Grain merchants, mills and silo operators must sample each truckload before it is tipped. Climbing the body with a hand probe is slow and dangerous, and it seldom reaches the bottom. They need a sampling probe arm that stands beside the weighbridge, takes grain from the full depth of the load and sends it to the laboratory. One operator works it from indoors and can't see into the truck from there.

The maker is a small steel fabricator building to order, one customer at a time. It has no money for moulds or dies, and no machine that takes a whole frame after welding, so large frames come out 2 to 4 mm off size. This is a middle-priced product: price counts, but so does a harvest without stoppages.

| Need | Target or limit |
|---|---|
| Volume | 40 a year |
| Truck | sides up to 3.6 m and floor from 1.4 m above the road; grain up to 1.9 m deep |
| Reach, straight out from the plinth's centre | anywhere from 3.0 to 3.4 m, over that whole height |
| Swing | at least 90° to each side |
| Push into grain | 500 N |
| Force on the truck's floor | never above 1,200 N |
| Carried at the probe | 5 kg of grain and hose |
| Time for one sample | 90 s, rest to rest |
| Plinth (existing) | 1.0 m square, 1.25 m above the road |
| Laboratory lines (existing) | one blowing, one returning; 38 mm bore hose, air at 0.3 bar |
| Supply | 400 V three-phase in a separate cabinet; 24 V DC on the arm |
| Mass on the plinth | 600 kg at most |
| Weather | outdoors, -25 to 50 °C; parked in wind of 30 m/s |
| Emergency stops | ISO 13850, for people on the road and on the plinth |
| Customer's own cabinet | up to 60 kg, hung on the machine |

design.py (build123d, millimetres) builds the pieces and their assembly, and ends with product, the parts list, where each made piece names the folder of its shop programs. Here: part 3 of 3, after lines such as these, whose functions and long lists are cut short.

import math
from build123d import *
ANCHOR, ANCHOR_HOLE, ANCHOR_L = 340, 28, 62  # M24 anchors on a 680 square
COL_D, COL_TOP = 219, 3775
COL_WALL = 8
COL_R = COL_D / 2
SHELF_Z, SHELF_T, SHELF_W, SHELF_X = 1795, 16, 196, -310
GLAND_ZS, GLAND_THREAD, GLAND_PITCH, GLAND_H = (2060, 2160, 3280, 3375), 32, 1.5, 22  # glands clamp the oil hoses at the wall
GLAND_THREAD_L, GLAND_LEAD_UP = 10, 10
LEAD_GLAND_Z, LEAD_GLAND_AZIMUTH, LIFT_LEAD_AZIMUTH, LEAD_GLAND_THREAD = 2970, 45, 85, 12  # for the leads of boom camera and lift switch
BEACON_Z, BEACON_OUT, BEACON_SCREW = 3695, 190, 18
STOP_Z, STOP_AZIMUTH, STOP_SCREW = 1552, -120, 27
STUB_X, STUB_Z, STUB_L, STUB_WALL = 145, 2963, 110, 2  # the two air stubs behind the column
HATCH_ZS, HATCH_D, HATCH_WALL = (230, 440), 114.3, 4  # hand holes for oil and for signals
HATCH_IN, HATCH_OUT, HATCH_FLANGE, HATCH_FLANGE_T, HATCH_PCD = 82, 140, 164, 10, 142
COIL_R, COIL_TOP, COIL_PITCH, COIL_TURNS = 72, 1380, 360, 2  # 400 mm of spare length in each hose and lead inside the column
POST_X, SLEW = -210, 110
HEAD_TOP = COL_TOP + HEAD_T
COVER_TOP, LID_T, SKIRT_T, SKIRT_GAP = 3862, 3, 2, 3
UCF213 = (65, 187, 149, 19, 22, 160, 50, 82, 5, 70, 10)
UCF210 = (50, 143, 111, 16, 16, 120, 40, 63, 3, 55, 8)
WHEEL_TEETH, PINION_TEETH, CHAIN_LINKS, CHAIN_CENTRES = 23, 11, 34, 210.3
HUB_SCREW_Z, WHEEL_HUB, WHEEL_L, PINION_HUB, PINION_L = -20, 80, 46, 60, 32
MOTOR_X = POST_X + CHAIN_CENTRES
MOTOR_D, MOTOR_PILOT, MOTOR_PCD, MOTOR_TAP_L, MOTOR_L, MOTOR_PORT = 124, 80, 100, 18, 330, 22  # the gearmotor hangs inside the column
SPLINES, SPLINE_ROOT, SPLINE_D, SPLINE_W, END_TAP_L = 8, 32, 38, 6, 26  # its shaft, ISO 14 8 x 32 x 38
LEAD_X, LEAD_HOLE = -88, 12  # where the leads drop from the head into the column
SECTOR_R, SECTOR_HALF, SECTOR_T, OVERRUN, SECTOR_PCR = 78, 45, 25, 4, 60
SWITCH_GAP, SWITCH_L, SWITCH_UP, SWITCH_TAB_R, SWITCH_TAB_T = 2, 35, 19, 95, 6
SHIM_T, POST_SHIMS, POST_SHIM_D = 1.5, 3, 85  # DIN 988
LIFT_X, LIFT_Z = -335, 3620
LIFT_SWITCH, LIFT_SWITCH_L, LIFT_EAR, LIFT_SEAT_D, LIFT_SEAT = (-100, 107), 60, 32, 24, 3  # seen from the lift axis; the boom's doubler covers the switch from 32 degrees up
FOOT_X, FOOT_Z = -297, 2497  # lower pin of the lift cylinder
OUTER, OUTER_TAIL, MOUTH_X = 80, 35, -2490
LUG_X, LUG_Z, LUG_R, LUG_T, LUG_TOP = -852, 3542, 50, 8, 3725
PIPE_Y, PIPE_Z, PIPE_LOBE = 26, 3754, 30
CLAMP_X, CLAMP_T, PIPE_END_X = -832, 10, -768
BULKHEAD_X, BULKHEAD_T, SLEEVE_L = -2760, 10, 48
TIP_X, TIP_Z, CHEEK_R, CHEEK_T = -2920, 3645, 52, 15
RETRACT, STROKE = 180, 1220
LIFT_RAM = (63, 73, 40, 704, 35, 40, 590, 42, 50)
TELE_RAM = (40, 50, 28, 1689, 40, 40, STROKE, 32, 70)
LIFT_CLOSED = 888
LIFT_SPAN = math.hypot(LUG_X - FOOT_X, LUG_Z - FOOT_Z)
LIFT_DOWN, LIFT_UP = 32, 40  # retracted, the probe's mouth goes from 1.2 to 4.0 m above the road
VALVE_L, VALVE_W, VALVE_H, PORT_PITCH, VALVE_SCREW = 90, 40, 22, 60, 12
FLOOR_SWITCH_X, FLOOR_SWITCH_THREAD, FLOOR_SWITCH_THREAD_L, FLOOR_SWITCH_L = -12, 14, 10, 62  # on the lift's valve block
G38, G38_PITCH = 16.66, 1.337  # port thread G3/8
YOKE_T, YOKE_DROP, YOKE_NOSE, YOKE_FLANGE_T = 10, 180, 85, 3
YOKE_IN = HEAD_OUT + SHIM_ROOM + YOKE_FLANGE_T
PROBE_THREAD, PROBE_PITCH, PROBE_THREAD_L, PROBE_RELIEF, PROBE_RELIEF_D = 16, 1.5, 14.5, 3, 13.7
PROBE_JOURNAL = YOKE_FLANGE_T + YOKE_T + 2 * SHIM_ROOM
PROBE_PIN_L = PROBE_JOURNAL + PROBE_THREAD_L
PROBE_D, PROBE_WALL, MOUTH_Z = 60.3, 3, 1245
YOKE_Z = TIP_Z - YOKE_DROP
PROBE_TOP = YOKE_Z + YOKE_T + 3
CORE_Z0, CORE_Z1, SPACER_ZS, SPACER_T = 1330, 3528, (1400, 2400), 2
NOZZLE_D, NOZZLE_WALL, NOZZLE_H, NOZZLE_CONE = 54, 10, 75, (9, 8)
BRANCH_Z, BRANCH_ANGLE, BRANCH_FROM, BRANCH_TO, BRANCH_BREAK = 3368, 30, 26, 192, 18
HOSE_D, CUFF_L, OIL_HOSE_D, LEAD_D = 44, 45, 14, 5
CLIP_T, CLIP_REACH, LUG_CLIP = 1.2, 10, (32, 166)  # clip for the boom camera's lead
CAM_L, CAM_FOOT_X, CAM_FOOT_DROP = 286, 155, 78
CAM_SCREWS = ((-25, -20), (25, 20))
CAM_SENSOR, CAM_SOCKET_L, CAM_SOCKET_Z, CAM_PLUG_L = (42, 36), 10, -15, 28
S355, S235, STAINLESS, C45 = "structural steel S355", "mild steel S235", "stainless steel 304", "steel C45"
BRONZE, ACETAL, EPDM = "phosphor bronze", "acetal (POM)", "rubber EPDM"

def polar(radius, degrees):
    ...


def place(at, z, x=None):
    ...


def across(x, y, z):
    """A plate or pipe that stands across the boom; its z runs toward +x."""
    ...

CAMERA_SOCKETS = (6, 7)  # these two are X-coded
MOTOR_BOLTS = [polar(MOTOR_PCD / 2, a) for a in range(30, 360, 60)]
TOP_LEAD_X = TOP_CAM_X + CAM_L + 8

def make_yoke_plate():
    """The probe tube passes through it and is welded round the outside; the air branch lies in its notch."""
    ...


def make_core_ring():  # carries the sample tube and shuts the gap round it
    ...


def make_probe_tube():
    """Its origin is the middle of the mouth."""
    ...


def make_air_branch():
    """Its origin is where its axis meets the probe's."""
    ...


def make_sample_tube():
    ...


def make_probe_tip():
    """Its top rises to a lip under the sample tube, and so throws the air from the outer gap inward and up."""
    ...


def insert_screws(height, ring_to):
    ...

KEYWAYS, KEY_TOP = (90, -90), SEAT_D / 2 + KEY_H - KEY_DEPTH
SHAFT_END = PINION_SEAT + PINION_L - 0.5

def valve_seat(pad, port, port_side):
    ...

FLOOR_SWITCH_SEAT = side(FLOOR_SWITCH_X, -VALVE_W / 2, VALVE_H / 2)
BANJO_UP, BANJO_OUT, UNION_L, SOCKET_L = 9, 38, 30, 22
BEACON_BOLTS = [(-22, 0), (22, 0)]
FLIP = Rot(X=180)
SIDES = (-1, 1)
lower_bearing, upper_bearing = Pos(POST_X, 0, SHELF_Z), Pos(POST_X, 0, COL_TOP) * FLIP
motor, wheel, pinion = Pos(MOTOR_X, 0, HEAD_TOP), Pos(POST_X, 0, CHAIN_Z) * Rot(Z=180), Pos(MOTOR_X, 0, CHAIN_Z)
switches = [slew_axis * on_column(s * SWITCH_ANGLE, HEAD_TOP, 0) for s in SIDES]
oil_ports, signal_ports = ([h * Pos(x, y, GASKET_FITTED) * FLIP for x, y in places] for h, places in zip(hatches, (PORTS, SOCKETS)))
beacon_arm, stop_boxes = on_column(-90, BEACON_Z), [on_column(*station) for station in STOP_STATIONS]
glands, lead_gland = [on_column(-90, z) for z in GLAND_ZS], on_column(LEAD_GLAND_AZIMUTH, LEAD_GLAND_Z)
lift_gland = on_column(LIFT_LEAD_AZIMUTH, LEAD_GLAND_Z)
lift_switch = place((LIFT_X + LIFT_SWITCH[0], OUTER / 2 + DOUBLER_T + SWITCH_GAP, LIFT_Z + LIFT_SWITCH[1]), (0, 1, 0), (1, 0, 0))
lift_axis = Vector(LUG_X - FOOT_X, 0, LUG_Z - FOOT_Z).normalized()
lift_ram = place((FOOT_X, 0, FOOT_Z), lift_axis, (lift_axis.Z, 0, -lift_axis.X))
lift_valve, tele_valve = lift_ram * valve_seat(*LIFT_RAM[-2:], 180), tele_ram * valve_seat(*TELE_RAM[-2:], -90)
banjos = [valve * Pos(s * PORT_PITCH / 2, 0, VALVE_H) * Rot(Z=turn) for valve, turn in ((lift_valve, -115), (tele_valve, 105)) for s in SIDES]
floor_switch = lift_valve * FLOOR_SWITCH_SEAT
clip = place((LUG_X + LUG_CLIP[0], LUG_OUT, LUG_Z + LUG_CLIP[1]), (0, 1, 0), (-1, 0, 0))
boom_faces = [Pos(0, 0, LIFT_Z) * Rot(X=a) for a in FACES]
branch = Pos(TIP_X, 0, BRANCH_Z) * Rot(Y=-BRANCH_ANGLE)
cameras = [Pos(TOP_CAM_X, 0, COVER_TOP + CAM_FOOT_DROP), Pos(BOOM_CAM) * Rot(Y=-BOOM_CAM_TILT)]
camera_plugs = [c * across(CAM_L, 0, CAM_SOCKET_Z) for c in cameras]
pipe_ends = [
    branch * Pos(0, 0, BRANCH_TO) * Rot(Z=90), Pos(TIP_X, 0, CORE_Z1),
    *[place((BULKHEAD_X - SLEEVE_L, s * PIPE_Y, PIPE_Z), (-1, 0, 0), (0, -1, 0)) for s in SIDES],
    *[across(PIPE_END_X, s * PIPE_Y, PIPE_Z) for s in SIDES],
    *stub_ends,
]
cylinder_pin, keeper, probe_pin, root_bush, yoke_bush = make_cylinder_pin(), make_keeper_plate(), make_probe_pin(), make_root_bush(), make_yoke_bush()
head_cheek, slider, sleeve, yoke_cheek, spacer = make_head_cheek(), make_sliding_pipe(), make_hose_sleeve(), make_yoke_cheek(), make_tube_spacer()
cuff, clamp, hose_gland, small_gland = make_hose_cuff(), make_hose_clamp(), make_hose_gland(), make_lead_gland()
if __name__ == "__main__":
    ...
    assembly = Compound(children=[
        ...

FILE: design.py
        *[place((TIP_X, s * (YOKE_IN + YOKE_T), TIP_Z), (0, -s, 0), (s, 0, 0)) * yoke_cheek for s in SIDES],  # Yoke cheek
        *[place((TIP_X, s * YOKE_IN, TIP_Z), (0, -s, 0)) * yoke_bush for s in SIDES],  # Yoke bush
        Pos(TIP_X, 0, YOKE_Z) * make_yoke_plate(),  # Yoke plate-1
        Pos(TIP_X, 0, MOUTH_Z) * make_probe_tube(),  # Probe tube-1
        branch * make_air_branch(),  # Air branch-1
        Pos(TIP_X, 0, CORE_Z0) * make_sample_tube(),  # Sample tube-1
        Pos(TIP_X, 0, PROBE_TOP) * make_core_ring(),  # Core ring-1
        *[Pos(TIP_X, 0, z) * spacer for z in SPACER_ZS],  # Tube spacer
        Pos(TIP_X, 0, MOUTH_Z) * make_probe_tip(),  # Probe tip-1
        *[p * Pos(0, 0, -CUFF_L) * cuff for p in pipe_ends],  # Hose cuff
        *[p * Pos(0, 0, -24) * clamp for p in pipe_ends],  # Hose clamp
    ])

    # ------------------------------------------------------------ the product
    RED = "#dc2328 paint"

    def made(material, finish, *names, **more):
        return {name: {"folder": name.lower().replace(" ", "_"), "material": material, "finish": finish, **more} for name in names}

    def standard(name, finish="zinc steel"):
        return {"bought": name, "finish": finish}

    def unit(name, material, finish, grams, *threads):
        return {"bought": name, "material": material, "finish": finish, "grams": grams, **({"threads": list(threads)} if threads else {})}

    def thread(at, d, pitch, z0, z1, male=False):
        return {"male": male, "d": d, "pitch": pitch, "from": list((at * Pos(0, 0, z0)).position), "to": list((at * Pos(0, 0, z1)).position)}

    def insert_threads(size, pitch):
        return [thread(p, size[10], pitch, size[0] / 2, size[7] / 2) for p in insert_screws(size[6], size[9])]

    def pad_threads(ram, port_side):
        return [thread(valve_seat(*ram[-2:], port_side) * Pos(0, s * VALVE_SCREW, 0), 6, 1, 0, -10) for s in SIDES]

    def copies(name, *numbers):
        """copies("Pin", 3) is the first three; copies("Pin", 2, 4) the second to the fourth."""
        first, last = (1, *numbers)[-2:]
        return [f"{name}-{k}" for k in range(first, last + 1)]

    def put(names, way, travel):
        return {"put": [names] if isinstance(names, str) else names, "from": [round(c, 4) for c in way], "travel": travel}

    def put_along(names, *moves):
        return {"put": [names] if isinstance(names, str) else names, "path": [[round(c, 2) for c in move] for move in moves]}

    def group(name, *steps):
        return {"group": name, "steps": [{"put": [s]} if isinstance(s, str) else s for s in steps]}

    def out(at, length=1):
        """The way that a place's z points."""
        return at.z_axis.direction * length

    def joined(how, one, *others):
        return [[one, other, how] for other in others]

    def cable(d, finish, *points):
        """points: (body, place) or (body, place, direction); a missing direction is that from the point before to the one after."""
        places = [Vector(p[1]) for p in points]
        ways = [Vector(p[2]) if len(p) > 2 else (places[k + 1] - places[k]).normalized() + (places[k] - places[k - 1]).normalized() for k, p in enumerate(points)]
        return {"d": d, "finish": finish, "through": [[p[0], [round(c, 1) for c in a], [round(c, 3) for c in w.normalized()]] for p, a, w in zip(points, places, ways)]}

    def leaves(body, at, z=0):
        return body, (at * Pos(0, 0, z)).position, out(at)

    def enters(body, at, z=0):
        return body, (at * Pos(0, 0, z)).position, out(at, -1)

    X, Y, Z = Vector(1, 0, 0), Vector(0, 1, 0), Vector(0, 0, 1)
    HERE = Location()
    LIFT_CYLINDER = "hydraulic cylinder 63/40 x 590, double acting, 160 bar, two spherical eyes GE25"
    EXTENSION_CYLINDER = "hydraulic cylinder 40/28 x 1220, double acting, 160 bar, spherical eye GE25"
    MOTOR = ("hydraulic slew gearmotor, 290 N m at 60 bar: orbital motor 50 cm3, planetary gearbox 7.2:1, spring-applied brake 430 N m at the output, "
             "valve block with double overcentre valve 80 bar, pilot ratio 3, flow regulators 1.9 l/min and a brake shuttle that releases at 10 bar and vents in 0.5 s")
    CAMERA = "outdoor network camera, 100 Mbit/s, 24 V 8 W over the spare pairs of its lead, works from 18 V, IP66"
    BEACON, STOP = "LED beacon 24 V 3 W, amber, IP65", "emergency stop station 24 V, 2 NC contacts, IP65"
    CAMERA_PARTS = ("Camera body", "Camera hood", "Camera bezel", "Camera lens", "Camera light sensor", "Camera foot")
    valve_threads = [thread(Pos(s * PORT_PITCH / 2, 0, VALVE_H), G38, G38_PITCH, 0, -14) for s in SIDES]
    gland_thread = thread(HERE, GLAND_THREAD, GLAND_PITCH, 0, -GLAND_THREAD_L, True)
    ferrules = [p * across(BANJO_OUT, 0, BANJO_UP) for p in banjos]

    def camera(k):
        return [f"{part}-{k}" for part in CAMERA_PARTS]

    def hose_end(k):
        """A cuff and its clamp are pushed on the pipe's end."""
        return [put(f"{name}-{k}", out(pipe_ends[k - 1]), CUFF_L + 15) for name in ("Hose cuff", "Hose clamp")]

    def pinned(k, pin):
        """A pin from the near side, then its keeper and grease nipple on the far side."""
        return [put(pin, -Y, 140), put(f"Keeper plate-{k}", -X, 45), put(copies("Keeper screw, thread lock", 2 * k - 1, 2 * k), Y, 20), put(f"Grease nipple-{k}", Y, 15)]

    def bend(point, to, radius):
        """Half way round an arc from a point with its direction to another direction, and the arc's end."""
        body, at, way, to = point[0], Vector(point[1]), Vector(point[2]).normalized(), Vector(to).normalized()
        inward, angle = (to - way * way.dot(to)).normalized(), math.radians(way.get_angle(to))
        return [(body, at + radius * (way * math.sin(a) + inward * (1 - math.cos(a))), way * math.cos(a) + inward * math.sin(a)) for a in (angle / 2, angle)]

    def bends(point, radius, *ways):
        """A point, and arcs from it to each direction in turn."""
        points = [point]
        for to in ways:
            points += bend(points[-1], to, radius)
        return points

    def beside(hose, toward, first, last):
        """The points of a lead that lies on one side of a hose, in a spiral wrap."""
        points = [(body, Vector(at), Vector(way)) for body, at, way in hose["through"][first:last + 1]]
        return [(body, at + (toward - way * way.dot(toward)).normalized() * ((hose["d"] + LEAD_D + 1) / 2), way) for body, at, way in points]

    def down_to(port, lane, top):
        """A hose or lead falls down its own lane (an azimuth) inside the column, coils, and bends to its port at the foot."""
        at, foot, rise = port.position, COIL_TOP - COIL_TURNS * COIL_PITCH, COIL_PITCH / (2 * math.pi * COIL_R)
        coil = [("frame", (*polar(COIL_R, lane + a), COIL_TOP - COIL_PITCH * a / 360), (*polar(1, lane + a + 90), -rise)) for a in range(90, 360 * COIL_TURNS, 90)]
        upper, lower = ([("frame", (*polar(COIL_R, lane), z), -Z) for z in heights] for heights in ((top, COIL_TOP + 50), (foot - 50, at.Z + 110)))
        return [*upper, *coil, *lower, ("frame", (HATCH_IN + 10, at.Y, at.Z), X)]

    def oil_hose(start, gland, lane, port, *free):
        x, y = polar(COIL_R, lane)
        return cable(OIL_HOSE_D, "black rubber", start, *free, enters("frame", gland, GLAND_H), *bends(enters("frame", gland, -GLAND_THREAD_L), 72, (x, y + 30, -90)),
                     *down_to(port, lane, gland.position.Z - 210), enters("frame", port, UNION_L))

    def lead(finish, port, lane, top, *points):
        return cable(LEAD_D, finish, *points, *down_to(port, lane, top), enters("frame", port, SOCKET_L))

    # From the tail of each outer pipe, round the side of the column, up to its stub.
    near_air_loop = cable(HOSE_D, "black rubber", *bends(leaves("boom", pipe_ends[4]), 85, (0.15, -0.4, -0.9)), ("boom", (-640, -115, 3520)), ("post", (-500, -140, 3295)),
                          ("frame", (-250, -160, 2900)), ("frame", (-50, -155, 2705)), ("frame", (70, -125, 2690)), ("frame", (135, -60, 2820)), enters("frame", pipe_ends[6]))
    far_air_loop = cable(HOSE_D, "black rubber", *bends(leaves("boom", pipe_ends[5]), 85, (0.45, 0.55, -0.7)), ("boom", (-580, 140, 3550)), ("post", (-435, 135, 3295)),
                         ("frame", (-225, 120, 2900)), ("frame", (-50, 145, 2705)), ("frame", (70, 125, 2690)), ("frame", (135, 60, 2820)), enters("frame", pipe_ends[7]))
    lowering_hose = oil_hose(leaves("lift barrel", ferrules[1]), glands[1], 165, oil_ports[4],
                             ("post", (-400, -145, 2475)), ("frame", (-350, -320, 2400)), ("frame", (-195, -390, 2270)), ("frame", (-40, -255, 2175)))
    lifting_hose = oil_hose(leaves("lift barrel", ferrules[0]), glands[0], 145, oil_ports[5],
                            ("post", (-365, -105, 2455)), ("frame", (-280, -320, 2360)), ("frame", (-165, -390, 2140)), ("frame", (-35, -260, 2065)))

    product = {
        "name": "Grain truck sampling probe arm",
        "yearly": 40,
        "pieces": {
            **made(S355, RED, "Base plate", "Column", "Gusset", "Bearing shelf", "Shelf bracket", "Rear shelf", "Rear gusset", "Cabinet tab", "Hatch neck",
                   "Hatch flange", "Port plate", "Socket plate", "Head plate", "Cover rail", "Cover post", "Slew stop", "Switch tab", "Motor plate", "Jack block", "Stub plate",
                   "Post", "Near fork cheek", "Far fork cheek", "Fork rib", "Cylinder cradle", "Near cradle cheek", "Far cradle cheek", "Outer boom", "Root cap",
                   "Root doubler", "Root boss", "Near lug plate", "Far lug plate", "Guide plate", "Pipe clamp plate", "Camera pad", "Inner boom", "Boom cap",
                   "Bulkhead", "Yoke cheek", "Yoke plate"),
            **made(S355, RED, "Head cheek", threads=[thread(HERE, PROBE_THREAD, PROBE_PITCH, CHEEK_T, 0)]),
            **made(S355, "zinc steel", "Stop sector", "Keeper plate", "Eye spacer"),
            **made(S235, RED, "Cover skirt", "Cover lid", "Pad keeper"),
            **made(S235, "white paint", "Camera bracket"),
            **made(STAINLESS, RED, "Air stub", "Outer pipe", "Sliding pipe", "Probe tube", "Air branch", "Core ring"),
            **made(STAINLESS, "stainless steel", "Lower stub", "Upper stub", "Sample tube", "Tube spacer", "Probe tip", "Hose sleeve", "Pipe spigot", "Pipe piston"),
            **made(C45, "zinc steel", "Root pin", "Cylinder pin"),
            **made(C45, "zinc steel", "Probe pin", threads=[thread(HERE, PROBE_THREAD, PROBE_PITCH, -PROBE_JOURNAL - PROBE_RELIEF, -PROBE_PIN_L, True)]),
            **made(BRONZE, "bronze", "Root bush", "Yoke bush"),
            **made(ACETAL, "#c01e22 plastic", "Mouth pad", "Tail pad"),
            **made(EPDM, "black rubber", "Hatch gasket"),
            "Lower bearing housing": unit("flange bearing unit UCF213", "cast iron", "#1f6b35 paint", 4200),
            "Lower bearing insert": unit("flange bearing unit UCF213", "bearing steel 100Cr6", "steel", 1300, *insert_threads(UCF213, 1.5)),
            "Upper bearing housing": unit("flange bearing unit UCF210", "cast iron", "#1f6b35 paint", 1900),
            "Upper bearing insert": unit("flange bearing unit UCF210", "bearing steel 100Cr6", "steel", 600, *insert_threads(UCF210, 1.25)),
            "Slew motor": unit(MOTOR, "cast iron", "black paint", 16500, *[thread(Pos(0, s * MOTOR_PORT, -MOTOR_L), G38, G38_PITCH, 0, 15) for s in SIDES],
                               *[thread(Pos(x, y, 0), 10, 1.5, 0, -MOTOR_TAP_L) for x, y in MOTOR_BOLTS]),
            "Slew motor shaft": unit(MOTOR, "case-hardening steel 16MnCr5", "steel", 2500, thread(HERE, 12, 1.75, SHAFT_END, SHAFT_END - END_TAP_L)),
            "Motor sprocket": unit("sprocket 16B-1, 11 teeth, hardened, splined bore 8 x 32 x 38", C45, "blackened steel", 840),
            "Slew sprocket": unit("sprocket 16B-1, 23 teeth, bore 45, two keyways and three holes to order", C45, "blackened steel", 3900,
                                  *[thread(Rot(Z=a) * across(0, 0, HUB_SCREW_Z), 8, 1.25, KEY_TOP + 0.3, WHEEL_HUB / 2) for a in KEYWAYS]),
            "Chain": unit("roller chain 16B-1, 34 links, 25.4 mm pitch, greased, breaks at 60 kN", C45, "steel", 2350),
            "End washer": unit("large washer DIN 440 M12", S235, "zinc steel", 43),
            "Slew key": unit("parallel key DIN 6885 B 14 x 9 x 40", C45, "steel", 40),
            "Limit switch": unit("inductive proximity switch M12, PNP, 24 V 10 mA", "brass C360", "chrome", 25, thread(HERE, 12, 1, 0, SWITCH_L, True)),
            "Lift switch": unit("inductive safety switch M12, two safe outputs, 24 V 30 mA, IP67", "brass C360", "chrome", 45, thread(HERE, 12, 1, 0, LIFT_SWITCH_L, True)),
            "Lift cylinder barrel": unit(LIFT_CYLINDER, S355, RED, 8800, *pad_threads(LIFT_RAM, 180)),
            "Lift cylinder rod": unit(LIFT_CYLINDER, C45, "chrome", 8900),
            "Extension cylinder barrel": unit(EXTENSION_CYLINDER, S355, "#b81c20 paint", 12500, *pad_threads(TELE_RAM, -90)),
            "Extension cylinder rod": unit(EXTENSION_CYLINDER, C45, "chrome", 8400, thread(HERE, 16, 2, 6, 38, True)),
            "Counterbalance valve": unit("counterbalance valve G3/8, vented to the air, 35 bar, 8:1, damped pilot, with cross-line reliefs 50 bar lifting and 10 bar lowering, "
                                         "flange mounted", C45, "zinc steel", 570, *valve_threads,
                                         thread(FLOOR_SWITCH_SEAT, FLOOR_SWITCH_THREAD, 1.5, 0, -FLOOR_SWITCH_THREAD_L - 1)),
            "Floor switch": unit("screw-in differential pressure switch, 8 bar, proof 160 bar either way, 24 V 10 mA, M12 plug, IP67", C45, "blackened steel", 80,
                                 thread(HERE, FLOOR_SWITCH_THREAD, 1.5, 0, -FLOOR_SWITCH_THREAD_L, True)),
            "Check valve": unit("double pilot-operated check valve G3/8 with thermal reliefs 110 bar on both cylinder ports, flange mounted", C45, "zinc steel", 580, *valve_threads),
            "Banjo": unit("banjo hose fitting G3/8 with bolt, yellow zinc", C45, "brass", 120, thread(HERE, G38, G38_PITCH, 0, -11, True)),
            "Motor union": unit("straight hose union G3/8", C45, "zinc steel", 65, thread(HERE, G38, G38_PITCH, 0, -12, True)),
            "Bulkhead union": unit("bulkhead hose union 10L, M16 x 1.5", C45, "zinc steel", 80, thread(HERE, 16, 1.5, 0, -28, True)),
            "Grease nipple": unit("grease nipple DIN 71412 A M8 x 1", C45, "zinc steel", 5, thread(HERE, 8, 1, 0, -5.5, True)),
            "Panel socket": unit("M12 panel socket with plug, keyed, A-coded, 4 poles, 60 V 4 A, IP67", "brass C360", "chrome", 30, thread(HERE, 16, 1.5, 0, -16, True)),
            "Network socket": unit("M12 Ethernet panel socket with plug, keyed, X-coded, 8 poles, screened, 60 V 0.5 A, IP67", "brass C360", "chrome", 30,
                                   thread(HERE, 16, 1.5, 0, -16, True)),
            "Hose cuff": unit("end of antistatic PU spiral hose, bore 38", "TPU", "black rubber", 22),
            "Hose clamp": unit("worm-drive hose clamp 32-50", STAINLESS, "stainless steel", 22),
            "Hose gland": unit("split clamping gland M32 x 1.5 for a 14 mm hose, UV-stable", "PA6", "black plastic", 28, gland_thread),
            "Twin gland": unit("split clamping gland M32 x 1.5 for a 14 mm hose and a 5 mm lead, UV-stable", "PA6", "black plastic", 28, gland_thread),
            "Lead gland": standard("GLAND M12", "black plastic"),
            "Lead grommet": unit("grommet for a 12 mm hole", EPDM, "black rubber", 1),
            "Post shim": unit("shim ring DIN 988 65 x 85 x 1.5, A2", STAINLESS, "stainless steel", 28),
            "Root shim": unit("shim ring DIN 988 30 x 42 x 1.5, A2", STAINLESS, "stainless steel", 8),
            "Yoke shim": unit("shim ring DIN 988 25 x 35 x 1.5, A2", STAINLESS, "stainless steel", 5),
            "Lid washer": unit("bonded sealing washer 6.4 x 19, A2", STAINLESS, "stainless steel", 3),
            "Lid screw, thread lock": standard("ISO4762 M6x16"),
            "Lead clip": unit("P-clip for a 5 mm lead", "PA6", "black plastic", 1),
            "Clip screw, thread lock": standard("ISO7380 M5x8"),
            "Pipe seal": unit("double-lip pneumatic piston seal 40 x 35 x 4, dry running", "TPU", "black rubber", 2),
            "Guide ring": {**unit("split guide ring 40 x 37 x 6, carbon-filled PTFE, conductive", "PTFE", "black plastic", 2), "flexible": True},
            "Pipe wiper": unit("push-on dust wiper for a 34 mm tube in a 43 mm tube", "TPU", "#c01e22 plastic", 7),
            "Camera plug": unit("M12 Ethernet plug, X-coded, field-wired, 60 V 0.5 A, IP67", "brass C360", "chrome", 25, thread(HERE, 12, 1, 0, CAM_SOCKET_L)),
            "Camera body": unit(CAMERA, "aluminium A380", "#eeeeee paint", 1500, thread(across(CAM_L, 0, CAM_SOCKET_Z), 12, 1, 0, CAM_SOCKET_L, True)),
            "Camera hood": unit(CAMERA, "ASA", "#f4f4f4 plastic", 350),
            "Camera bezel": unit(CAMERA, "ASA", "black plastic", 25),
            "Camera lens": unit(CAMERA, "glass", "#1f8f8a plastic", 15),
            "Camera light sensor": unit(CAMERA, "acrylic", "#6b2a30 plastic", 1),
            "Camera foot": unit(CAMERA, "aluminium A380", "black paint", 250, *[thread(Pos(x, y, 0), 6, 1, 0, 14) for x, y in CAM_SCREWS]),
            "Beacon arm": unit("pole bracket for a beacon", "aluminium A380", "white paint", 220),
            "Beacon base": unit(BEACON, "ASA", "white plastic", 220, *[thread(Pos(x, y, 0), 5, 0.8, 0, 13) for x, y in BEACON_BOLTS]),
            "Beacon lens": unit(BEACON, "PC", "#d98a1e plastic", 70),
            "Stop box": unit(STOP, "PC", "#e8c41a plastic", 170),
            "Stop button": unit(STOP, "PC", "#c8141a plastic", 25),
            "Warning sign": unit("self-adhesive warning sign 180 x 225", "PVC", "#e0b810 plastic", 55),
            "Anchor stud": standard(f"ROD M24x{ANCHOR_L}"),  # only the end above the floor; the nut draws against 400 mm more, cast into the plinth
            "Anchor washer": standard("ISO7089 M24"),
            "Anchor nut": standard("ISO4032 M24"),
            "Anchor cap": unit("nut cap M24", "LDPE", "#8d9296 plastic", 25),
            "Hatch screw, thread lock": standard("ISO4762 M6x16"),
            "Port nut": standard("ISO4035 M16x1.5"),
            "Earth washer": standard("ISO7089 M8"),
            "Earth bolt": standard("ISO4017 M8x12"),
            "Fitting screw": standard("ISO4762 M5x16"),
            "Beacon screw": standard("ISO4762 M5x20"),
            "Switch nut": standard("ISO4035 M12x1"),
            "Lift switch nut": standard("ISO4035 M12x1"),
            "Tension washer": standard("ISO7089 M12"),
            "Tension bolt 10.9, thread lock": standard("ISO4017 M12x30"),  # on bare faces the four hold 33 kN; the chain pulls 8.4 kN at relief
            "Jack screw, thread lock": standard("ISO4762 M6x40"),
            "Sector bolt, thread lock": standard("ISO4017 M10x25"),
            "Motor bolt, thread lock": standard("ISO4017 M10x25"),
            "End bolt, thread lock": standard("ISO4017 M12x25"),
            "Set screw M6, thread lock": standard("ISO4026 M6x8"),
            "Set screw M8, thread lock": standard("ISO4026 M8x10"),
            "Set screw M10, thread lock": standard("ISO4026 M10x10"),
            "Cover screw, thread lock": standard("ISO7380 M6x12"),
            "Lower bearing washer": standard("ISO7089 M16"),
            "Lower bearing bolt, thread lock": standard("ISO4017 M16x50"),
            "Upper bearing bolt, thread lock": standard("ISO4017 M14x30"),
            "Keeper screw, thread lock": standard("ISO4762 M6x12"),
            "Valve screw, thread lock": standard("ISO4762 M6x25"),
            "Rod washer": standard("ISO7089 M16"),
            "Rod nut": standard("ISO7040 M16"),
            "Pad screw, thread lock": standard("ISO7380 M5x6", RED),  # its tip stays 1 mm inside the wall
            "Bracket screw, thread lock": standard("ISO7380 M6x12"),
            "Camera screw, thread lock": standard("ISO7380 M6x12"),
        },
        "bodies": {
            "frame": ["Base plate-1", "Column-1"],
            "post": ["Post-1", "Lower stub-1", "Upper stub-1", "Near fork cheek-1", "Far fork cheek-1", *copies("Fork rib", 2), "Cylinder cradle-1",
                     "Near cradle cheek-1", "Far cradle cheek-1", "Lower bearing insert-1", "Upper bearing insert-1",
                     *copies("Set screw M10, thread lock", 2), *copies("Set screw M8, thread lock", 4), "Slew sprocket-1", "Stop sector-1",
                     *copies("Sector bolt, thread lock", 3), *copies("Slew key", 2), "Root pin-1",
                     "Cylinder pin-1", *copies("Eye spacer", 2), *copies("Keeper plate", 2), *copies("Keeper screw, thread lock", 4), *copies("Grease nipple", 2),
                     *copies("Root shim", 2), *copies("Post shim", POST_SHIMS), "Lift switch-1", *copies("Lift switch nut", 2)],
            "motor shaft": ["Slew motor shaft-1", "Motor sprocket-1", "End washer-1", "End bolt, thread lock-1"],
            "boom": ["Outer boom-1", "Root cap-1", *copies("Root doubler", 2), "Root boss-1", *copies("Root bush", 2), "Near lug plate-1", "Far lug plate-1", "Guide plate-1",
                     "Pipe clamp plate-1", *copies("Set screw M6, thread lock", 2), *copies("Pipe spigot", 2), *copies("Pipe wiper", 2), *copies("Eye spacer", 3, 6),
                     *copies("Outer pipe", 2), *copies("Mouth pad", 4), *copies("Pad keeper", 4), *copies("Pad screw, thread lock", 8), "Camera pad-1",
                     "Camera bracket-1", *copies("Bracket screw, thread lock", 2), *camera(2), "Camera plug-2",
                     *copies("Camera screw, thread lock", 3, 4), "Extension cylinder barrel-1", "Check valve-1", *copies("Valve screw, thread lock", 3, 4), *copies("Banjo", 3, 4),
                     *copies("Cylinder pin", 2, 3), *copies("Keeper plate", 3, 4), *copies("Keeper screw, thread lock", 5, 8), *copies("Grease nipple", 3, 4),
                     *copies("Hose cuff", 5, 6), *copies("Hose clamp", 5, 6), "Lead clip-1", "Clip screw, thread lock-1"],
            "inner boom": ["Inner boom-1", "Boom cap-1", *copies("Tail pad", 4), *copies("Head cheek", 2), "Bulkhead-1", *copies("Sliding pipe", 2),
                           *copies("Hose sleeve", 2), "Extension cylinder rod-1", "Rod washer-1", "Rod nut-1", *copies("Probe pin", 2), *copies("Yoke shim", 2),
                           *copies("Pipe piston", 2), *copies("Pipe seal", 2), *copies("Guide ring", 2), *copies("Hose cuff", 3, 4), *copies("Hose clamp", 3, 4)],
            "probe": ["Probe tube-1", "Yoke plate-1", *copies("Yoke cheek", 2), *copies("Yoke bush", 2), "Air branch-1", "Sample tube-1", *copies("Tube spacer", 2),
                      "Core ring-1", "Probe tip-1", *copies("Hose cuff", 2), *copies("Hose clamp", 2)],
            "lift barrel": ["Lift cylinder barrel-1", "Counterbalance valve-1", "Floor switch-1", *copies("Valve screw, thread lock", 2), *copies("Banjo", 2)],
            "lift rod": ["Lift cylinder rod-1"],
        },
        # Carbon steel is MAG welded; stainless is TIG welded, with 309L filler where it meets carbon steel.
        "joins": [
            *joined("weld", "Column-1", "Base plate-1", *copies("Gusset", 4), "Bearing shelf-1", "Shelf bracket-1", "Rear shelf-1", "Rear gusset-1",
                    *copies("Cabinet tab", 2), *copies("Hatch neck", 2), "Stub plate-1", "Head plate-1"),
            *joined("weld", "Stub plate-1", *copies("Air stub", 2)),
            *joined("weld", "Base plate-1", *copies("Gusset", 4)),
            ["Bearing shelf-1", "Shelf bracket-1", "weld"], ["Rear shelf-1", "Rear gusset-1", "weld"],
            *[[f"Hatch neck-{k}", f"Hatch flange-{k}", "weld"] for k in (1, 2)],
            *joined("weld", "Head plate-1", "Cover rail-1", "Cover post-1", "Slew stop-1", "Jack block-1", *copies("Switch tab", 2)),
            ["Cover lid-1", "Cover skirt-1", "weld"],
            *joined("weld", "Post-1", "Lower stub-1", "Upper stub-1", *copies("Fork rib", 2), "Cylinder cradle-1", "Near cradle cheek-1", "Far cradle cheek-1"),
            *[[f"{which} fork cheek-1", f"Fork rib-{k}", "weld"] for which in ("Near", "Far") for k in (1, 2)],
            *joined("weld", "Cylinder cradle-1", "Near cradle cheek-1", "Far cradle cheek-1"),
            *joined("weld", "Outer boom-1", "Root cap-1", *copies("Root doubler", 2), "Near lug plate-1", "Far lug plate-1", "Guide plate-1", "Camera pad-1"),
            *joined("weld", "Root boss-1", *copies("Root doubler", 2)),
            *joined("weld", "Pipe clamp plate-1", "Near lug plate-1", "Far lug plate-1"),
            *joined("press", "Root boss-1", *copies("Root bush", 2)),
            *joined("weld", "Inner boom-1", "Boom cap-1", *copies("Head cheek", 2), "Bulkhead-1"),
            *joined("weld", "Bulkhead-1", *copies("Head cheek", 2), *copies("Sliding pipe", 2)),
            *[join for k in (1, 2) for join in joined("weld", f"Sliding pipe-{k}", f"Hose sleeve-{k}", f"Pipe piston-{k}")],
            *[[f"Outer pipe-{k}", f"Pipe spigot-{k}", "weld"] for k in (1, 2)],
            *[[f"Outer pipe-{k}", f"Pipe wiper-{k}", "press"] for k in (1, 2)],
            *joined("weld", "Yoke plate-1", *copies("Yoke cheek", 2), "Probe tube-1"),
            *joined("weld", "Probe tube-1", "Air branch-1", "Probe tip-1", "Core ring-1"),
            *joined("weld", "Sample tube-1", "Core ring-1", *copies("Tube spacer", 2)),
            *[[f"Yoke cheek-{k}", f"Yoke bush-{k}", "press"] for k in (1, 2)],
            # A hose is pushed on tight, and its clamp holds it.
            *[[f"Hose cuff-{k}", pipe, "press"] for k, pipe in enumerate(
                ["Air branch-1", "Sample tube-1", *copies("Hose sleeve", 2), *copies("Pipe spigot", 2), *copies("Air stub", 2)], 1)],
            *[[f"Hose cuff-{k}", f"Hose clamp-{k}", "clamp"] for k in range(1, 9)],
            *[[f"Anchor nut-{k}", f"Anchor cap-{k}", "press"] for k in range(1, 9)],
            ["Cover lid-1", "Lead grommet-1", "snap"],
            ["Column-1", "Warning sign-1", "glue"],  # by its own soft adhesive film
        ],
        "joints": [
            # The limit switches end the slew; the sector meets its steel stop OVERRUN degrees later. The lift ends with its cylinder's stroke.
            {"name": "slew", "type": "hinge", "on": "frame", "moves": "post", "at": [POST_X, 0, SHELF_Z], "axis": [0, 0, 1], "range": [-SLEW, SLEW]},
            {"name": "slew motor", "type": "hinge", "on": "frame", "moves": "motor shaft", "at": [MOTOR_X, 0, HEAD_TOP], "axis": [0, 0, 1]},
            {"name": "lift", "type": "hinge", "on": "post", "moves": "boom", "at": [LIFT_X, 0, LIFT_Z], "axis": [0, 1, 0], "range": [-LIFT_DOWN, LIFT_UP]},
            {"name": "telescope", "type": "slide", "on": "boom", "moves": "inner boom", "at": [MOUTH_X, 0, LIFT_Z], "axis": [-1, 0, 0], "range": [-RETRACT, STROKE - RETRACT]},
            # The swing has no stops of its own; its range is what the lift asks of it, and 10 degrees more
            {"name": "swing", "type": "hinge", "on": "inner boom", "moves": "probe", "at": [TIP_X, 0, TIP_Z], "axis": [0, 1, 0], "range": [-LIFT_UP - 10, LIFT_DOWN + 10], "slack": True},
            {"name": "cylinder foot", "type": "hinge", "on": "post", "moves": "lift barrel", "at": [FOOT_X, 0, FOOT_Z], "axis": [0, 1, 0]},
            {"name": "cylinder stroke", "type": "slide", "on": "lift barrel", "moves": "lift rod", "at": [LUG_X, 0, LUG_Z], "axis": list(lift_axis),
             "range": [LIFT_CLOSED - LIFT_SPAN, LIFT_CLOSED + LIFT_RAM[6] - LIFT_SPAN]},
        ],
        "loops": [{"between": ["lift rod", "boom"], "at": [LUG_X, 0, LUG_Z], "axis": [0, 1, 0]}],
        "couples": [{"follows": "slew motor", "drive": "slew", "ratio": WHEEL_TEETH / PINION_TEETH, "between": ["Motor sprocket-1", "Slew sprocket-1"], "belt": "Chain-1"}],
        "stops": [{"joint": "telescope", "at": at, "between": ["Extension cylinder rod-1", "Extension cylinder barrel-1"]} for at in (-RETRACT, STROKE - RETRACT)],
        # Slew and telescope are rated at 60 bar, with their peak at the relief valves' 80 bar. The slew's motor turns at 38 rpm, through 15:1 in all.
        #   Its brake holds 900 N m at the post, a wind of 35 m/s on the parked boom. The chain breaks at 7 times its pull at relief.
        # The lift is held to 50 bar: rated on its shortest lever of 332 mm, peak on its longest of 523.
        "drives": [
            {"joint": "slew", "by": ["Slew motor-1", "Slew motor shaft-1"], "rated": 590, "peak": 780, "speed": 15, "brake": True},
            {"joint": "lift", "by": ["Lift cylinder barrel-1", "Lift cylinder rod-1"], "rated": 5100, "peak": 8100, "speed": 8, "brake": True},
            {"joint": "telescope", "by": ["Extension cylinder barrel-1", "Extension cylinder rod-1"], "rated": 7500, "peak": 10000, "speed": 150, "brake": True},
        ],
        "tools": [{"on": "Probe tip-1", "at": [TIP_X + NOZZLE_D / 2 - NOZZLE_WALL / 2, 0, MOUTH_Z], "payload_kg": 5}],
        # The power unit, its valves, the sample receiver, the blower and the control cabinet stand apart. The operator works each axis
        #   from the desk by a hold-to-run joystick, watching the two cameras; the axes have no encoders.
        # Oil, 60 bar and 20 l/min from a 3 kW pump with a heated tank: three 24 V proportional valves with pressure compensators and ramps of 0.4 s,
        #   each with two hoses from the port plate. The oil is a low-temperature HV 15, 150 cSt at -25 C. All three
        #   spools open both hoses to the tank when they centre.
        #   Slew: 1.9 l/min (15 deg/s), also fixed by the regulators on the gearmotor. A ramped stop takes 420 N m and 3 degrees; with the valve
        #     dropped, the overcentre valve stops the boom in 2 degrees. The brake's shuttle lies on the hoses' side of that valve, so the brake's oil
        #     runs off to the tank, and it closes after the stop.
        #   Lift: 9 l/min up and 5.4 down (8 deg/s at most). The lowering side's relief of 10 bar holds the plunge to 1200 N, the boom's weight
        #     included. The floor switch lies across the same two ports of the valve block, so the hoses' losses don't reach it. It sees 3.0 bar
        #     at most in free air and 3.8 in grain that resists with 500 N, warm or cold; it trips at 8 bar, on the truck's floor, and ends the plunge.
        #   Telescope: 11.3 l/min out and 5.8 in (150 mm/s), locked by its pilot-operated check valve. Oil that the sun warms goes off at 110 bar,
        #     between the system's 80 and the cylinder's 160.
        # Air: the site's two lines go on the tops of the stubs and run overhead to the laboratory. A 2.2 kW blower there feeds the near line and
        #   the probe's branch. The far line brings the sample from the probe's inner tube to a cyclone receiver with a discharge flap, and
        #   only the air goes on through a filter to the blower.
        # Static earth: each hose's spiral wire is folded in against a bare seat (masked on stubs and branch). So the path runs from the column
        #   through the stubs to the outer pipes, by their set screws on a bare band to the boom, and by the conductive guide rings to the
        #   sliding pipes, the inner boom and the probe.
        # 24 V DC, fused at 2 A in the cabinet, by seven A-coded M12 sockets of the socket plate: the two limit switches and the floor switch (10 mA each, to
        #   PLC inputs), the lift switch (30 mA, both outputs to a safety relay that feeds the slew's valve only while the boom is up),
        #   the beacon (0.13 A, from a PLC output) and the two stop buttons, the upper for whoever stands on the plinth and the lower
        #   for the road. With a third at the desk they lie in series in both channels of a safety relay, which drops the pump's and the
        #   blower's contactors and the valves' supply, so that the valves centre, the brake closes and all axes stand.
        # 24 V, 0.4 A for each camera, from a fused injector at the network switch, by the two X-coded sockets. The leads have 0.14 mm2 cores, two
        #   each way, and are 50 m long at most. The protective earth lands on the earth bolt.
        # The air hoses bend to 70 mm at the tightest; such PU hose is sold for 45. The oil hoses are compact DN8, sold for 55. The coils in the
        #   column let the gearmotor, the cover and the two plates be drawn out until their unions and plugs can be reached.
        # The outer hoses hang free and wrap round the post at full slew, where each keeps about a tenth of its length as slack: the lift's are
        #   920 and 940 long for 810, the telescope's 1500 and 1400 for 1355 and 1250, the air loops 1760 for 1510. The glands bear what hangs inside.
        # The three moving leads are robot cable, carried across lift and slew on a hose: the boom camera's and the lift switch's on the far air loop, where they twist
        #   65 degrees a metre at most, and the floor switch's on the lifting hose
        "cables": [
            cable(HOSE_D, "black rubber", leaves("inner boom", pipe_ends[2]), ("inner boom", (-2873, -26, 3762)), ("inner boom", (-3027, -7, 3743)),
                  ("probe", (-3074, 5, 3656)), enters("probe", pipe_ends[0])),
            cable(HOSE_D, "black rubber", leaves("inner boom", pipe_ends[3]), ("inner boom", (-2895, 14, 3722), (-0.75, -0.2, -0.65)),
                  ("probe", (-2936, 2, 3628), (0, 0, -1)), enters("probe", pipe_ends[1])),
            near_air_loop, far_air_loop, lowering_hose, lifting_hose,
            oil_hose(leaves("boom", ferrules[3]), glands[2], 205, oil_ports[3], ("boom", (-955, -70, 3610)), ("boom", (-895, -170, 3405)),
                     ("post", (-785, -330, 3275)), ("frame", (-600, -450, 3220)), ("frame", (-395, -450, 3220)), ("frame", (-30, -220, 3270))),
            oil_hose(leaves("boom", ferrules[2]), glands[3], 185, oil_ports[2], ("boom", (-895, -70, 3610)), ("boom", (-850, -130, 3460)),
                     ("post", (-685, -355, 3290)), ("frame", (-545, -425, 3270)), ("frame", (-335, -420, 3305)), ("frame", (-35, -220, 3365))),
            *[cable(OIL_HOSE_D, "black rubber", leaves("frame", motor * Pos(0, s * MOTOR_PORT, -MOTOR_L) * FLIP, UNION_L),
                    *down_to(oil_ports[1 - k], 125 - 20 * k, 3150), enters("frame", oil_ports[1 - k], UNION_L)) for k, s in enumerate(SIDES)],
            lead("grey plastic", signal_ports[CAMERA_SOCKETS[0]], 65, 3400, *bends(leaves("frame", camera_plugs[0], CAM_PLUG_L), 20, -Z, -X, -Z),
                 ("frame", (TOP_LEAD_X, 0, COVER_TOP - 8), -Z), ("frame", (TOP_LEAD_X, 0, COL_TOP - 10), -Z), ("frame", (-52, 58, 3580), -Z)),
            lead("white plastic", signal_ports[CAMERA_SOCKETS[1]], LEAD_GLAND_AZIMUTH, LEAD_GLAND_Z - 32, *bends(leaves("boom", camera_plugs[1], CAM_PLUG_L), 45, (0.85, 0, -0.5)),
                 ("boom", (-935, -110, 3735), (-0.1, 0.6, -0.8)), ("boom", (-965, -68, 3724), (-0.6, 0.8, 0.1)), ("boom", (-978, -24, 3727), Y),
                 *bends(("boom", (-978, 18, 3727), Y), 34, (1, 0, -0.08)),
                 *[("boom", (clip * Pos(x, CLIP_REACH, LEAD_D / 2 + CLIP_T)).position, X) for x in (30, -6)],
                 *beside(far_air_loop, Y, 2, 7), ("frame", (125, 112, 2800)),
                 *[(body, at, -way) for body, at, way in reversed(bends(leaves("frame", lead_gland, GLAND_H), 28, -Z))], enters("frame", lead_gland, -COL_WALL)),
            lead("black plastic", signal_ports[5], LIFT_LEAD_AZIMUTH, LEAD_GLAND_Z - 32, *bends(leaves("post", lift_switch, LIFT_SWITCH_L), 20, -Z),
                 ("post", (-400, 128, 3450)), *beside(far_air_loop, Z, 4, 5), ("frame", (-90, 150, 2815)), ("frame", (-10, 160, 2835)),
                 *[(body, at, -way) for body, at, way in reversed(bends(leaves("frame", lift_gland, GLAND_H), 28, -Z))], enters("frame", lift_gland, -COL_WALL)),
            lead("black plastic", signal_ports[3], -78, GLAND_ZS[0] - 90, leaves("lift barrel", floor_switch, FLOOR_SWITCH_L), ("post", (-355, -185, 2455)),
                 *beside(lifting_hose, Z, 2, 6), *bend(beside(lifting_hose, Z, 6, 6)[0], (1, 0.3, -0.5), 20)),
            *[lead("black plastic", signal_ports[1 - k], 14 * k - 50, 3380,
                   *bends(leaves("frame", switches[k] * Pos(0, SWITCH_UP, SECTOR_R + SWITCH_GAP + SWITCH_L)), 20, -s * Y),
                   ("frame", (LEAD_X + 11, s * 6, HEAD_TOP - 9), -Z), ("frame", (LEAD_X + 8, s * 6, COL_TOP - 30), -Z),
                   ("frame", (-62, -58 + 4 * s, 3580), -Z)) for k, s in enumerate(SIDES)],
            lead("grey plastic", signal_ports[2], -64, 3560, ("frame", (0, 41 - BEACON_OUT, BEACON_Z), Y), ("frame", (0, COL_WALL + 3 - COL_R, BEACON_Z), Y)),
            lead("black plastic", signal_ports[4], STOP_AZIMUTH, STOP_Z - 40, enters("frame", stop_boxes[0]), enters("frame", stop_boxes[0], -COL_WALL - 1)),
            cable(LEAD_D, "black plastic", enters("frame", stop_boxes[1]), *bends(enters("frame", stop_boxes[1], -COL_WALL - 1), 50, Z),
                  *bends(("frame", (0, 45, 680), Z), 25, -Y, -Z), *bends(("frame", (0, 0, HATCH_ZS[1] + 60), -Z), 60, X), enters("frame", signal_ports[8], SOCKET_L)),
        ],
        "order": [
            group("air stubs", "Stub plate-1", put(copies("Air stub", 2), Z, 70)),
            group("column", "Base plate-1", put("Column-1", Z, 20),
                  *[put(f"Gusset-{k}", (*polar(1, a), 0), 30) for k, a in enumerate(range(45, 360, 90), 1)],
                  put("@air stubs", X, 60),
                  put(copies("Hatch neck", 2), X, 40), put(copies("Hatch flange", 2), X, 20),
                  put("Bearing shelf-1", -X, 60), put("Shelf bracket-1", -X, 30), put(["Rear shelf-1", *copies("Cabinet tab", 2)], X, 60), put("Rear gusset-1", X, 30),
                  put("Head plate-1", Z, 20), put("Slew stop-1", Z, 20), put("Jack block-1", Z, 20),
                  put(copies("Switch tab", 2), Z, 30), put("Cover post-1", Z, 30), put("Cover rail-1", Z, 30)),
            {"put": copies("Anchor stud", 8)}, put("@column", Z, 70),
            *[put(name, Z, 60) for piece in ("Anchor washer", "Anchor nut", "Anchor cap") for name in copies(piece, 8)],
            *hose_end(7), *hose_end(8),

            group("post", "Post-1", put("Lower stub-1", -Z, 60), put("Upper stub-1", Z, 60), put("Cylinder cradle-1", -X, 50),
                  put("Near cradle cheek-1", -Y, 20), put("Far cradle cheek-1", Y, 20), put(copies("Fork rib", 2), -X, 30),
                  put("Near fork cheek-1", -Y, 20), put("Far fork cheek-1", Y, 20), *[put(name, -Z, 80) for name in copies("Post shim", POST_SHIMS)],
                  put(["Lower bearing housing-1", "Lower bearing insert-1"], -Z, 80), put(["Upper bearing housing-1", "Upper bearing insert-1"], Z, 130)),
            put("@post", -X, 220),
            *[put(name, Z, 55) for name in copies("Lower bearing washer", 4) + copies("Lower bearing bolt, thread lock", 4)],
            *[put(name, -Z, 35) for name in copies("Upper bearing bolt, thread lock", 4)],
            *[put(f"Set screw M10, thread lock-{k}", out(lower_bearing * p), 15) for k, p in enumerate(insert_screws(UCF213[6], UCF213[9]), 1)],
            *[put(f"Set screw M8, thread lock-{k}", out(upper_bearing * p), 15) for k, p in enumerate(insert_screws(UCF210[6], UCF210[9]), 3)],
            *[put(f"Switch nut-{2 * k + 1}", Z, 30) for k in (0, 1)], *[put(f"Limit switch-{k}", out(p), 30) for k, p in enumerate(switches, 1)],
            *[put(f"Switch nut-{2 * k}", out(p), 20) for k, p in enumerate(switches, 1)],
            group("slew wheel", "Slew sprocket-1", put("Stop sector-1", -Z, 35), put(copies("Sector bolt, thread lock", 3), Z, 30)),
            put("Slew key-1", -Y, 15), put("Slew key-2", Y, 15), put("@slew wheel", Z, 55), put("Set screw M8, thread lock-1", -Y, 20), put("Set screw M8, thread lock-2", Y, 20),
            group("slew drive", {"put": ["Slew motor-1", "Slew motor shaft-1"]}, put(copies("Motor union", 2), -Z, 20), put("Motor plate-1", Z, 60),
                  put(copies("Motor bolt, thread lock", 6), Z, 30), put("Motor sprocket-1", Z, 40), put("End washer-1", Z, 10), put("End bolt, thread lock-1", Z, 30)),
            put("@slew drive", Z, MOTOR_L + 110),
            {"put": ["Chain-1"], "in_place": "wound"},  # laid round both sprockets and closed by its connecting link
            put("Jack screw, thread lock-1", X, 45), put(copies("Tension washer", 4), Z, 20), put(copies("Tension bolt 10.9, thread lock", 4), Z, 70),

            group("inner boom", "Inner boom-1", put("Boom cap-1", -X, 20), put("Bulkhead-1", Z, 20), put("Head cheek-1", -Y, 20), put("Head cheek-2", Y, 20),
                  put(copies("Sliding pipe", 2), X, 70), put(copies("Hose sleeve", 2), -X, 60), put(copies("Pipe piston", 2), X, 15),
                  put(copies("Pipe wiper", 2), X, 1330),
                  *[put(f"Tail pad-{k}", out(p), 10) for k, p in enumerate(boom_faces, 1)]),
            *[group(f"pipe {k}", f"Outer pipe-{k}", put(f"Pipe spigot-{k}", X, 10)) for k in (1, 2)],

            group("boom", "Outer boom-1", put("Root cap-1", X, 20), put("Root doubler-1", -Y, 20), put("Root doubler-2", Y, 20), put("Root boss-1", -Y, 100),
                  put("Near lug plate-1", -Y, 20), put("Far lug plate-1", Y, 20), put("Pipe clamp plate-1", Z, 20), put("Guide plate-1", Z, 20), put("Camera pad-1", -Y, 20),
                  put("Root bush-1", -Y, 40), put("Root bush-2", Y, 40), put("@inner boom", -X, 1800),
                  *[put_along(f"Mouth pad-{k}", -70 * X, 100 * way) for k, way in enumerate((-Y, -Y, -Z, Y), 1)],
                  *[put(f"Pad keeper-{k}", out(p), 10) for k, p in enumerate(boom_faces, 1)],
                  *[put(copies("Pad screw, thread lock", 2 * k - 1, 2 * k), out(p), 8) for k, p in enumerate(boom_faces, 1)],
                  # With the inner boom on its pads, the pistons get their seals, and the outer pipes are slid over them by hand, one at a time.
                  put(copies("Pipe seal", 2), X, 36), put(copies("Guide ring", 2), X, 26), put("@pipe 1", X, 1700), put("@pipe 2", X, 1700),
                  put(copies("Set screw M6, thread lock", 2), Z, 15),
                  put(["Extension cylinder barrel-1", "Extension cylinder rod-1"], X, 2100), put(copies("Eye spacer", 5, 6), X, 80), *pinned(4, "Cylinder pin-3"),
                  put("Rod washer-1", -X, 45), put("Rod nut-1", -X, 45), put("Check valve-1", -Y, 20), put(copies("Valve screw, thread lock", 3, 4), -Y, 30), put(copies("Banjo", 3, 4), -Y, 20),
                  *[step for k in range(3, 7) for step in hose_end(k)]),
            put("@boom", -X, 200), put(copies("Root shim", 2), Z, 80), *pinned(1, "Root pin-1"),
            put("Lift switch nut-1", -Y, 30), put("Lift switch-1", Y, 25), put("Lift switch nut-2", Y, 55),
            group("lift cylinder", {"put": ["Lift cylinder barrel-1", "Lift cylinder rod-1"]}, put("Counterbalance valve-1", out(lift_valve), 20),
                  put(copies("Valve screw, thread lock", 2), out(lift_valve), 30), put(copies("Banjo", 2), out(lift_valve), 20),
                  put("Floor switch-1", out(floor_switch), 20)),
            put("@lift cylinder", -X, 150), put(copies("Eye spacer", 4), -lift_ram.x_axis.direction, 90), *pinned(2, "Cylinder pin-1"), *pinned(3, "Cylinder pin-2"),

            group("core", "Sample tube-1", put("Tube spacer-2", -Z, 1100), put("Tube spacer-1", -Z, 80), put("Core ring-1", Z, 60)),
            group("probe", "Probe tube-1", put("Air branch-1", out(branch), 120), put("Probe tip-1", -Z, 120), put("Yoke plate-1", Z, 100),
                  put("@core", Z, 2200), put("Yoke cheek-1", -Y, 20), put("Yoke cheek-2", Y, 20),
                  put("Yoke bush-1", Y, 15), put("Yoke bush-2", -Y, 15), *hose_end(1), *hose_end(2)),
            put("@probe", -Z, 150), put(copies("Yoke shim", 2), Z, 80), put("Probe pin-1", -Y, 40), put("Probe pin-2", Y, 40),

            put(["Twin gland-1", *copies("Hose gland", 3)], -Y, 20), put("Lead gland-1", out(lead_gland), 15), put("Lead gland-2", out(lift_gland), 15),
            put("Lead clip-1", Y, 10), put("Clip screw, thread lock-1", Y, 12),
            group("oil plate", "Port plate-1", put(copies("Bulkhead union", 6), -X, 35), put(copies("Port nut", 6), X, 30)),
            group("signal plate", "Socket plate-1", put(copies("Panel socket", 7) + copies("Network socket", 2), -X, 25), put(copies("Port nut", 7, 15), X, 20)),
            put(copies("Hatch gasket", 2), X, 10), put("@oil plate", X, 40), put("@signal plate", X, 40), put(copies("Hatch screw, thread lock", 8), X, 20),
            put("Earth washer-1", X, 10), put("Earth bolt-1", X, 20),
            group("cover", "Cover lid-1", put("Cover skirt-1", -Z, 20), put("Lead grommet-1", Z, 10),
                  put(camera(1), Z, 20), put(copies("Camera screw, thread lock", 2), -Z, 15)),
            put_along("@cover", -SKIRT_GAP / 2 * Y, 100 * Z), put(copies("Cover screw, thread lock", 2), -Y, 15), put("Lid washer-1", Z, 10), put("Lid screw, thread lock-1", Z, 20),
            group("boom camera", {"put": camera(2)}, put("Camera bracket-1", out(cameras[1], -1), 20), put(copies("Camera screw, thread lock", 3, 4), out(cameras[1], -1), 15)),
            put("@boom camera", -Y, 40), put(copies("Bracket screw, thread lock", 2), -Y, 15),
            *[put(f"Camera plug-{k}", out(p), 15) for k, p in enumerate(camera_plugs, 1)],
            put("Beacon arm-1", -Y, 20), put(copies("Fitting screw", 5, 6), -Y, 20), put(["Beacon base-1", "Beacon lens-1"], Z, 20), put(copies("Beacon screw", 2), -Z, 25),
            *[put([f"Stop box-{k}", f"Stop button-{k}"], out(p), 20) for k, p in enumerate(stop_boxes, 1)],
            *[put(copies("Fitting screw", 2 * k - 1, 2 * k), out(p), 70) for k, p in enumerate(stop_boxes, 1)], put("Warning sign-1", -Y, 50),
        ],
        "show": [
            {"move": {"lift": 38, "swing": -38}, "seconds": 1.2},
            {"move": {"slew": 70, "telescope": 900}, "seconds": 1.6},
            {"move": {"lift": -18, "swing": 18}, "seconds": 1.4},
            {"move": {"lift": 38, "swing": -38}, "seconds": 1.2},
            {"move": {"slew": -45, "telescope": -150}, "seconds": 1.6},
            {"move": {"slew": 0, "telescope": 0}, "seconds": 1.2},
            {"move": {"lift": 0, "swing": 0}, "seconds": 1.2},
        ],
        "stands": False,
        "mounted": ["Base plate-1", *copies("Anchor stud", 8)],  # on a plinth, PLINTH above the road and at most 1 m square
        "spec": {
            "grams": 520000,
            "volts": 24, "use": "outdoor", "celsius": [-25, 50],
            "flows": [
                {"of": "air", "bar": 0.3, "in": list((branch * Pos(0, 0, BRANCH_TO - 10)).position), "out": [TIP_X, 0, MOUTH_Z + 30]},
                {"of": "air", "bar": 0.3, "in": [TIP_X, 0, MOUTH_Z + 30], "out": [TIP_X, 0, CORE_Z1 - 10], "bore": 30},
                *[{"of": "air", "bar": 0.3, "in": [BULKHEAD_X, s * PIPE_Y, PIPE_Z], "out": [PIPE_END_X - 10, s * PIPE_Y, PIPE_Z], "bore": 30} for s in SIDES],
                *[{"of": "air", "bar": 0.3, "in": [STUB_X, s * PIPE_Y, STUB_Z + 10], "out": [STUB_X, s * PIPE_Y, STUB_Z + STUB_L - 10], "bore": 30} for s in SIDES],
            ],
            "loads": [{"on": "Probe tip-1", "newtons": 1200, "way": [0, 0, 1], "at": [TIP_X, 0, MOUTH_Z]}],  # on the truck's floor, with the lowering relief open
        },
    }
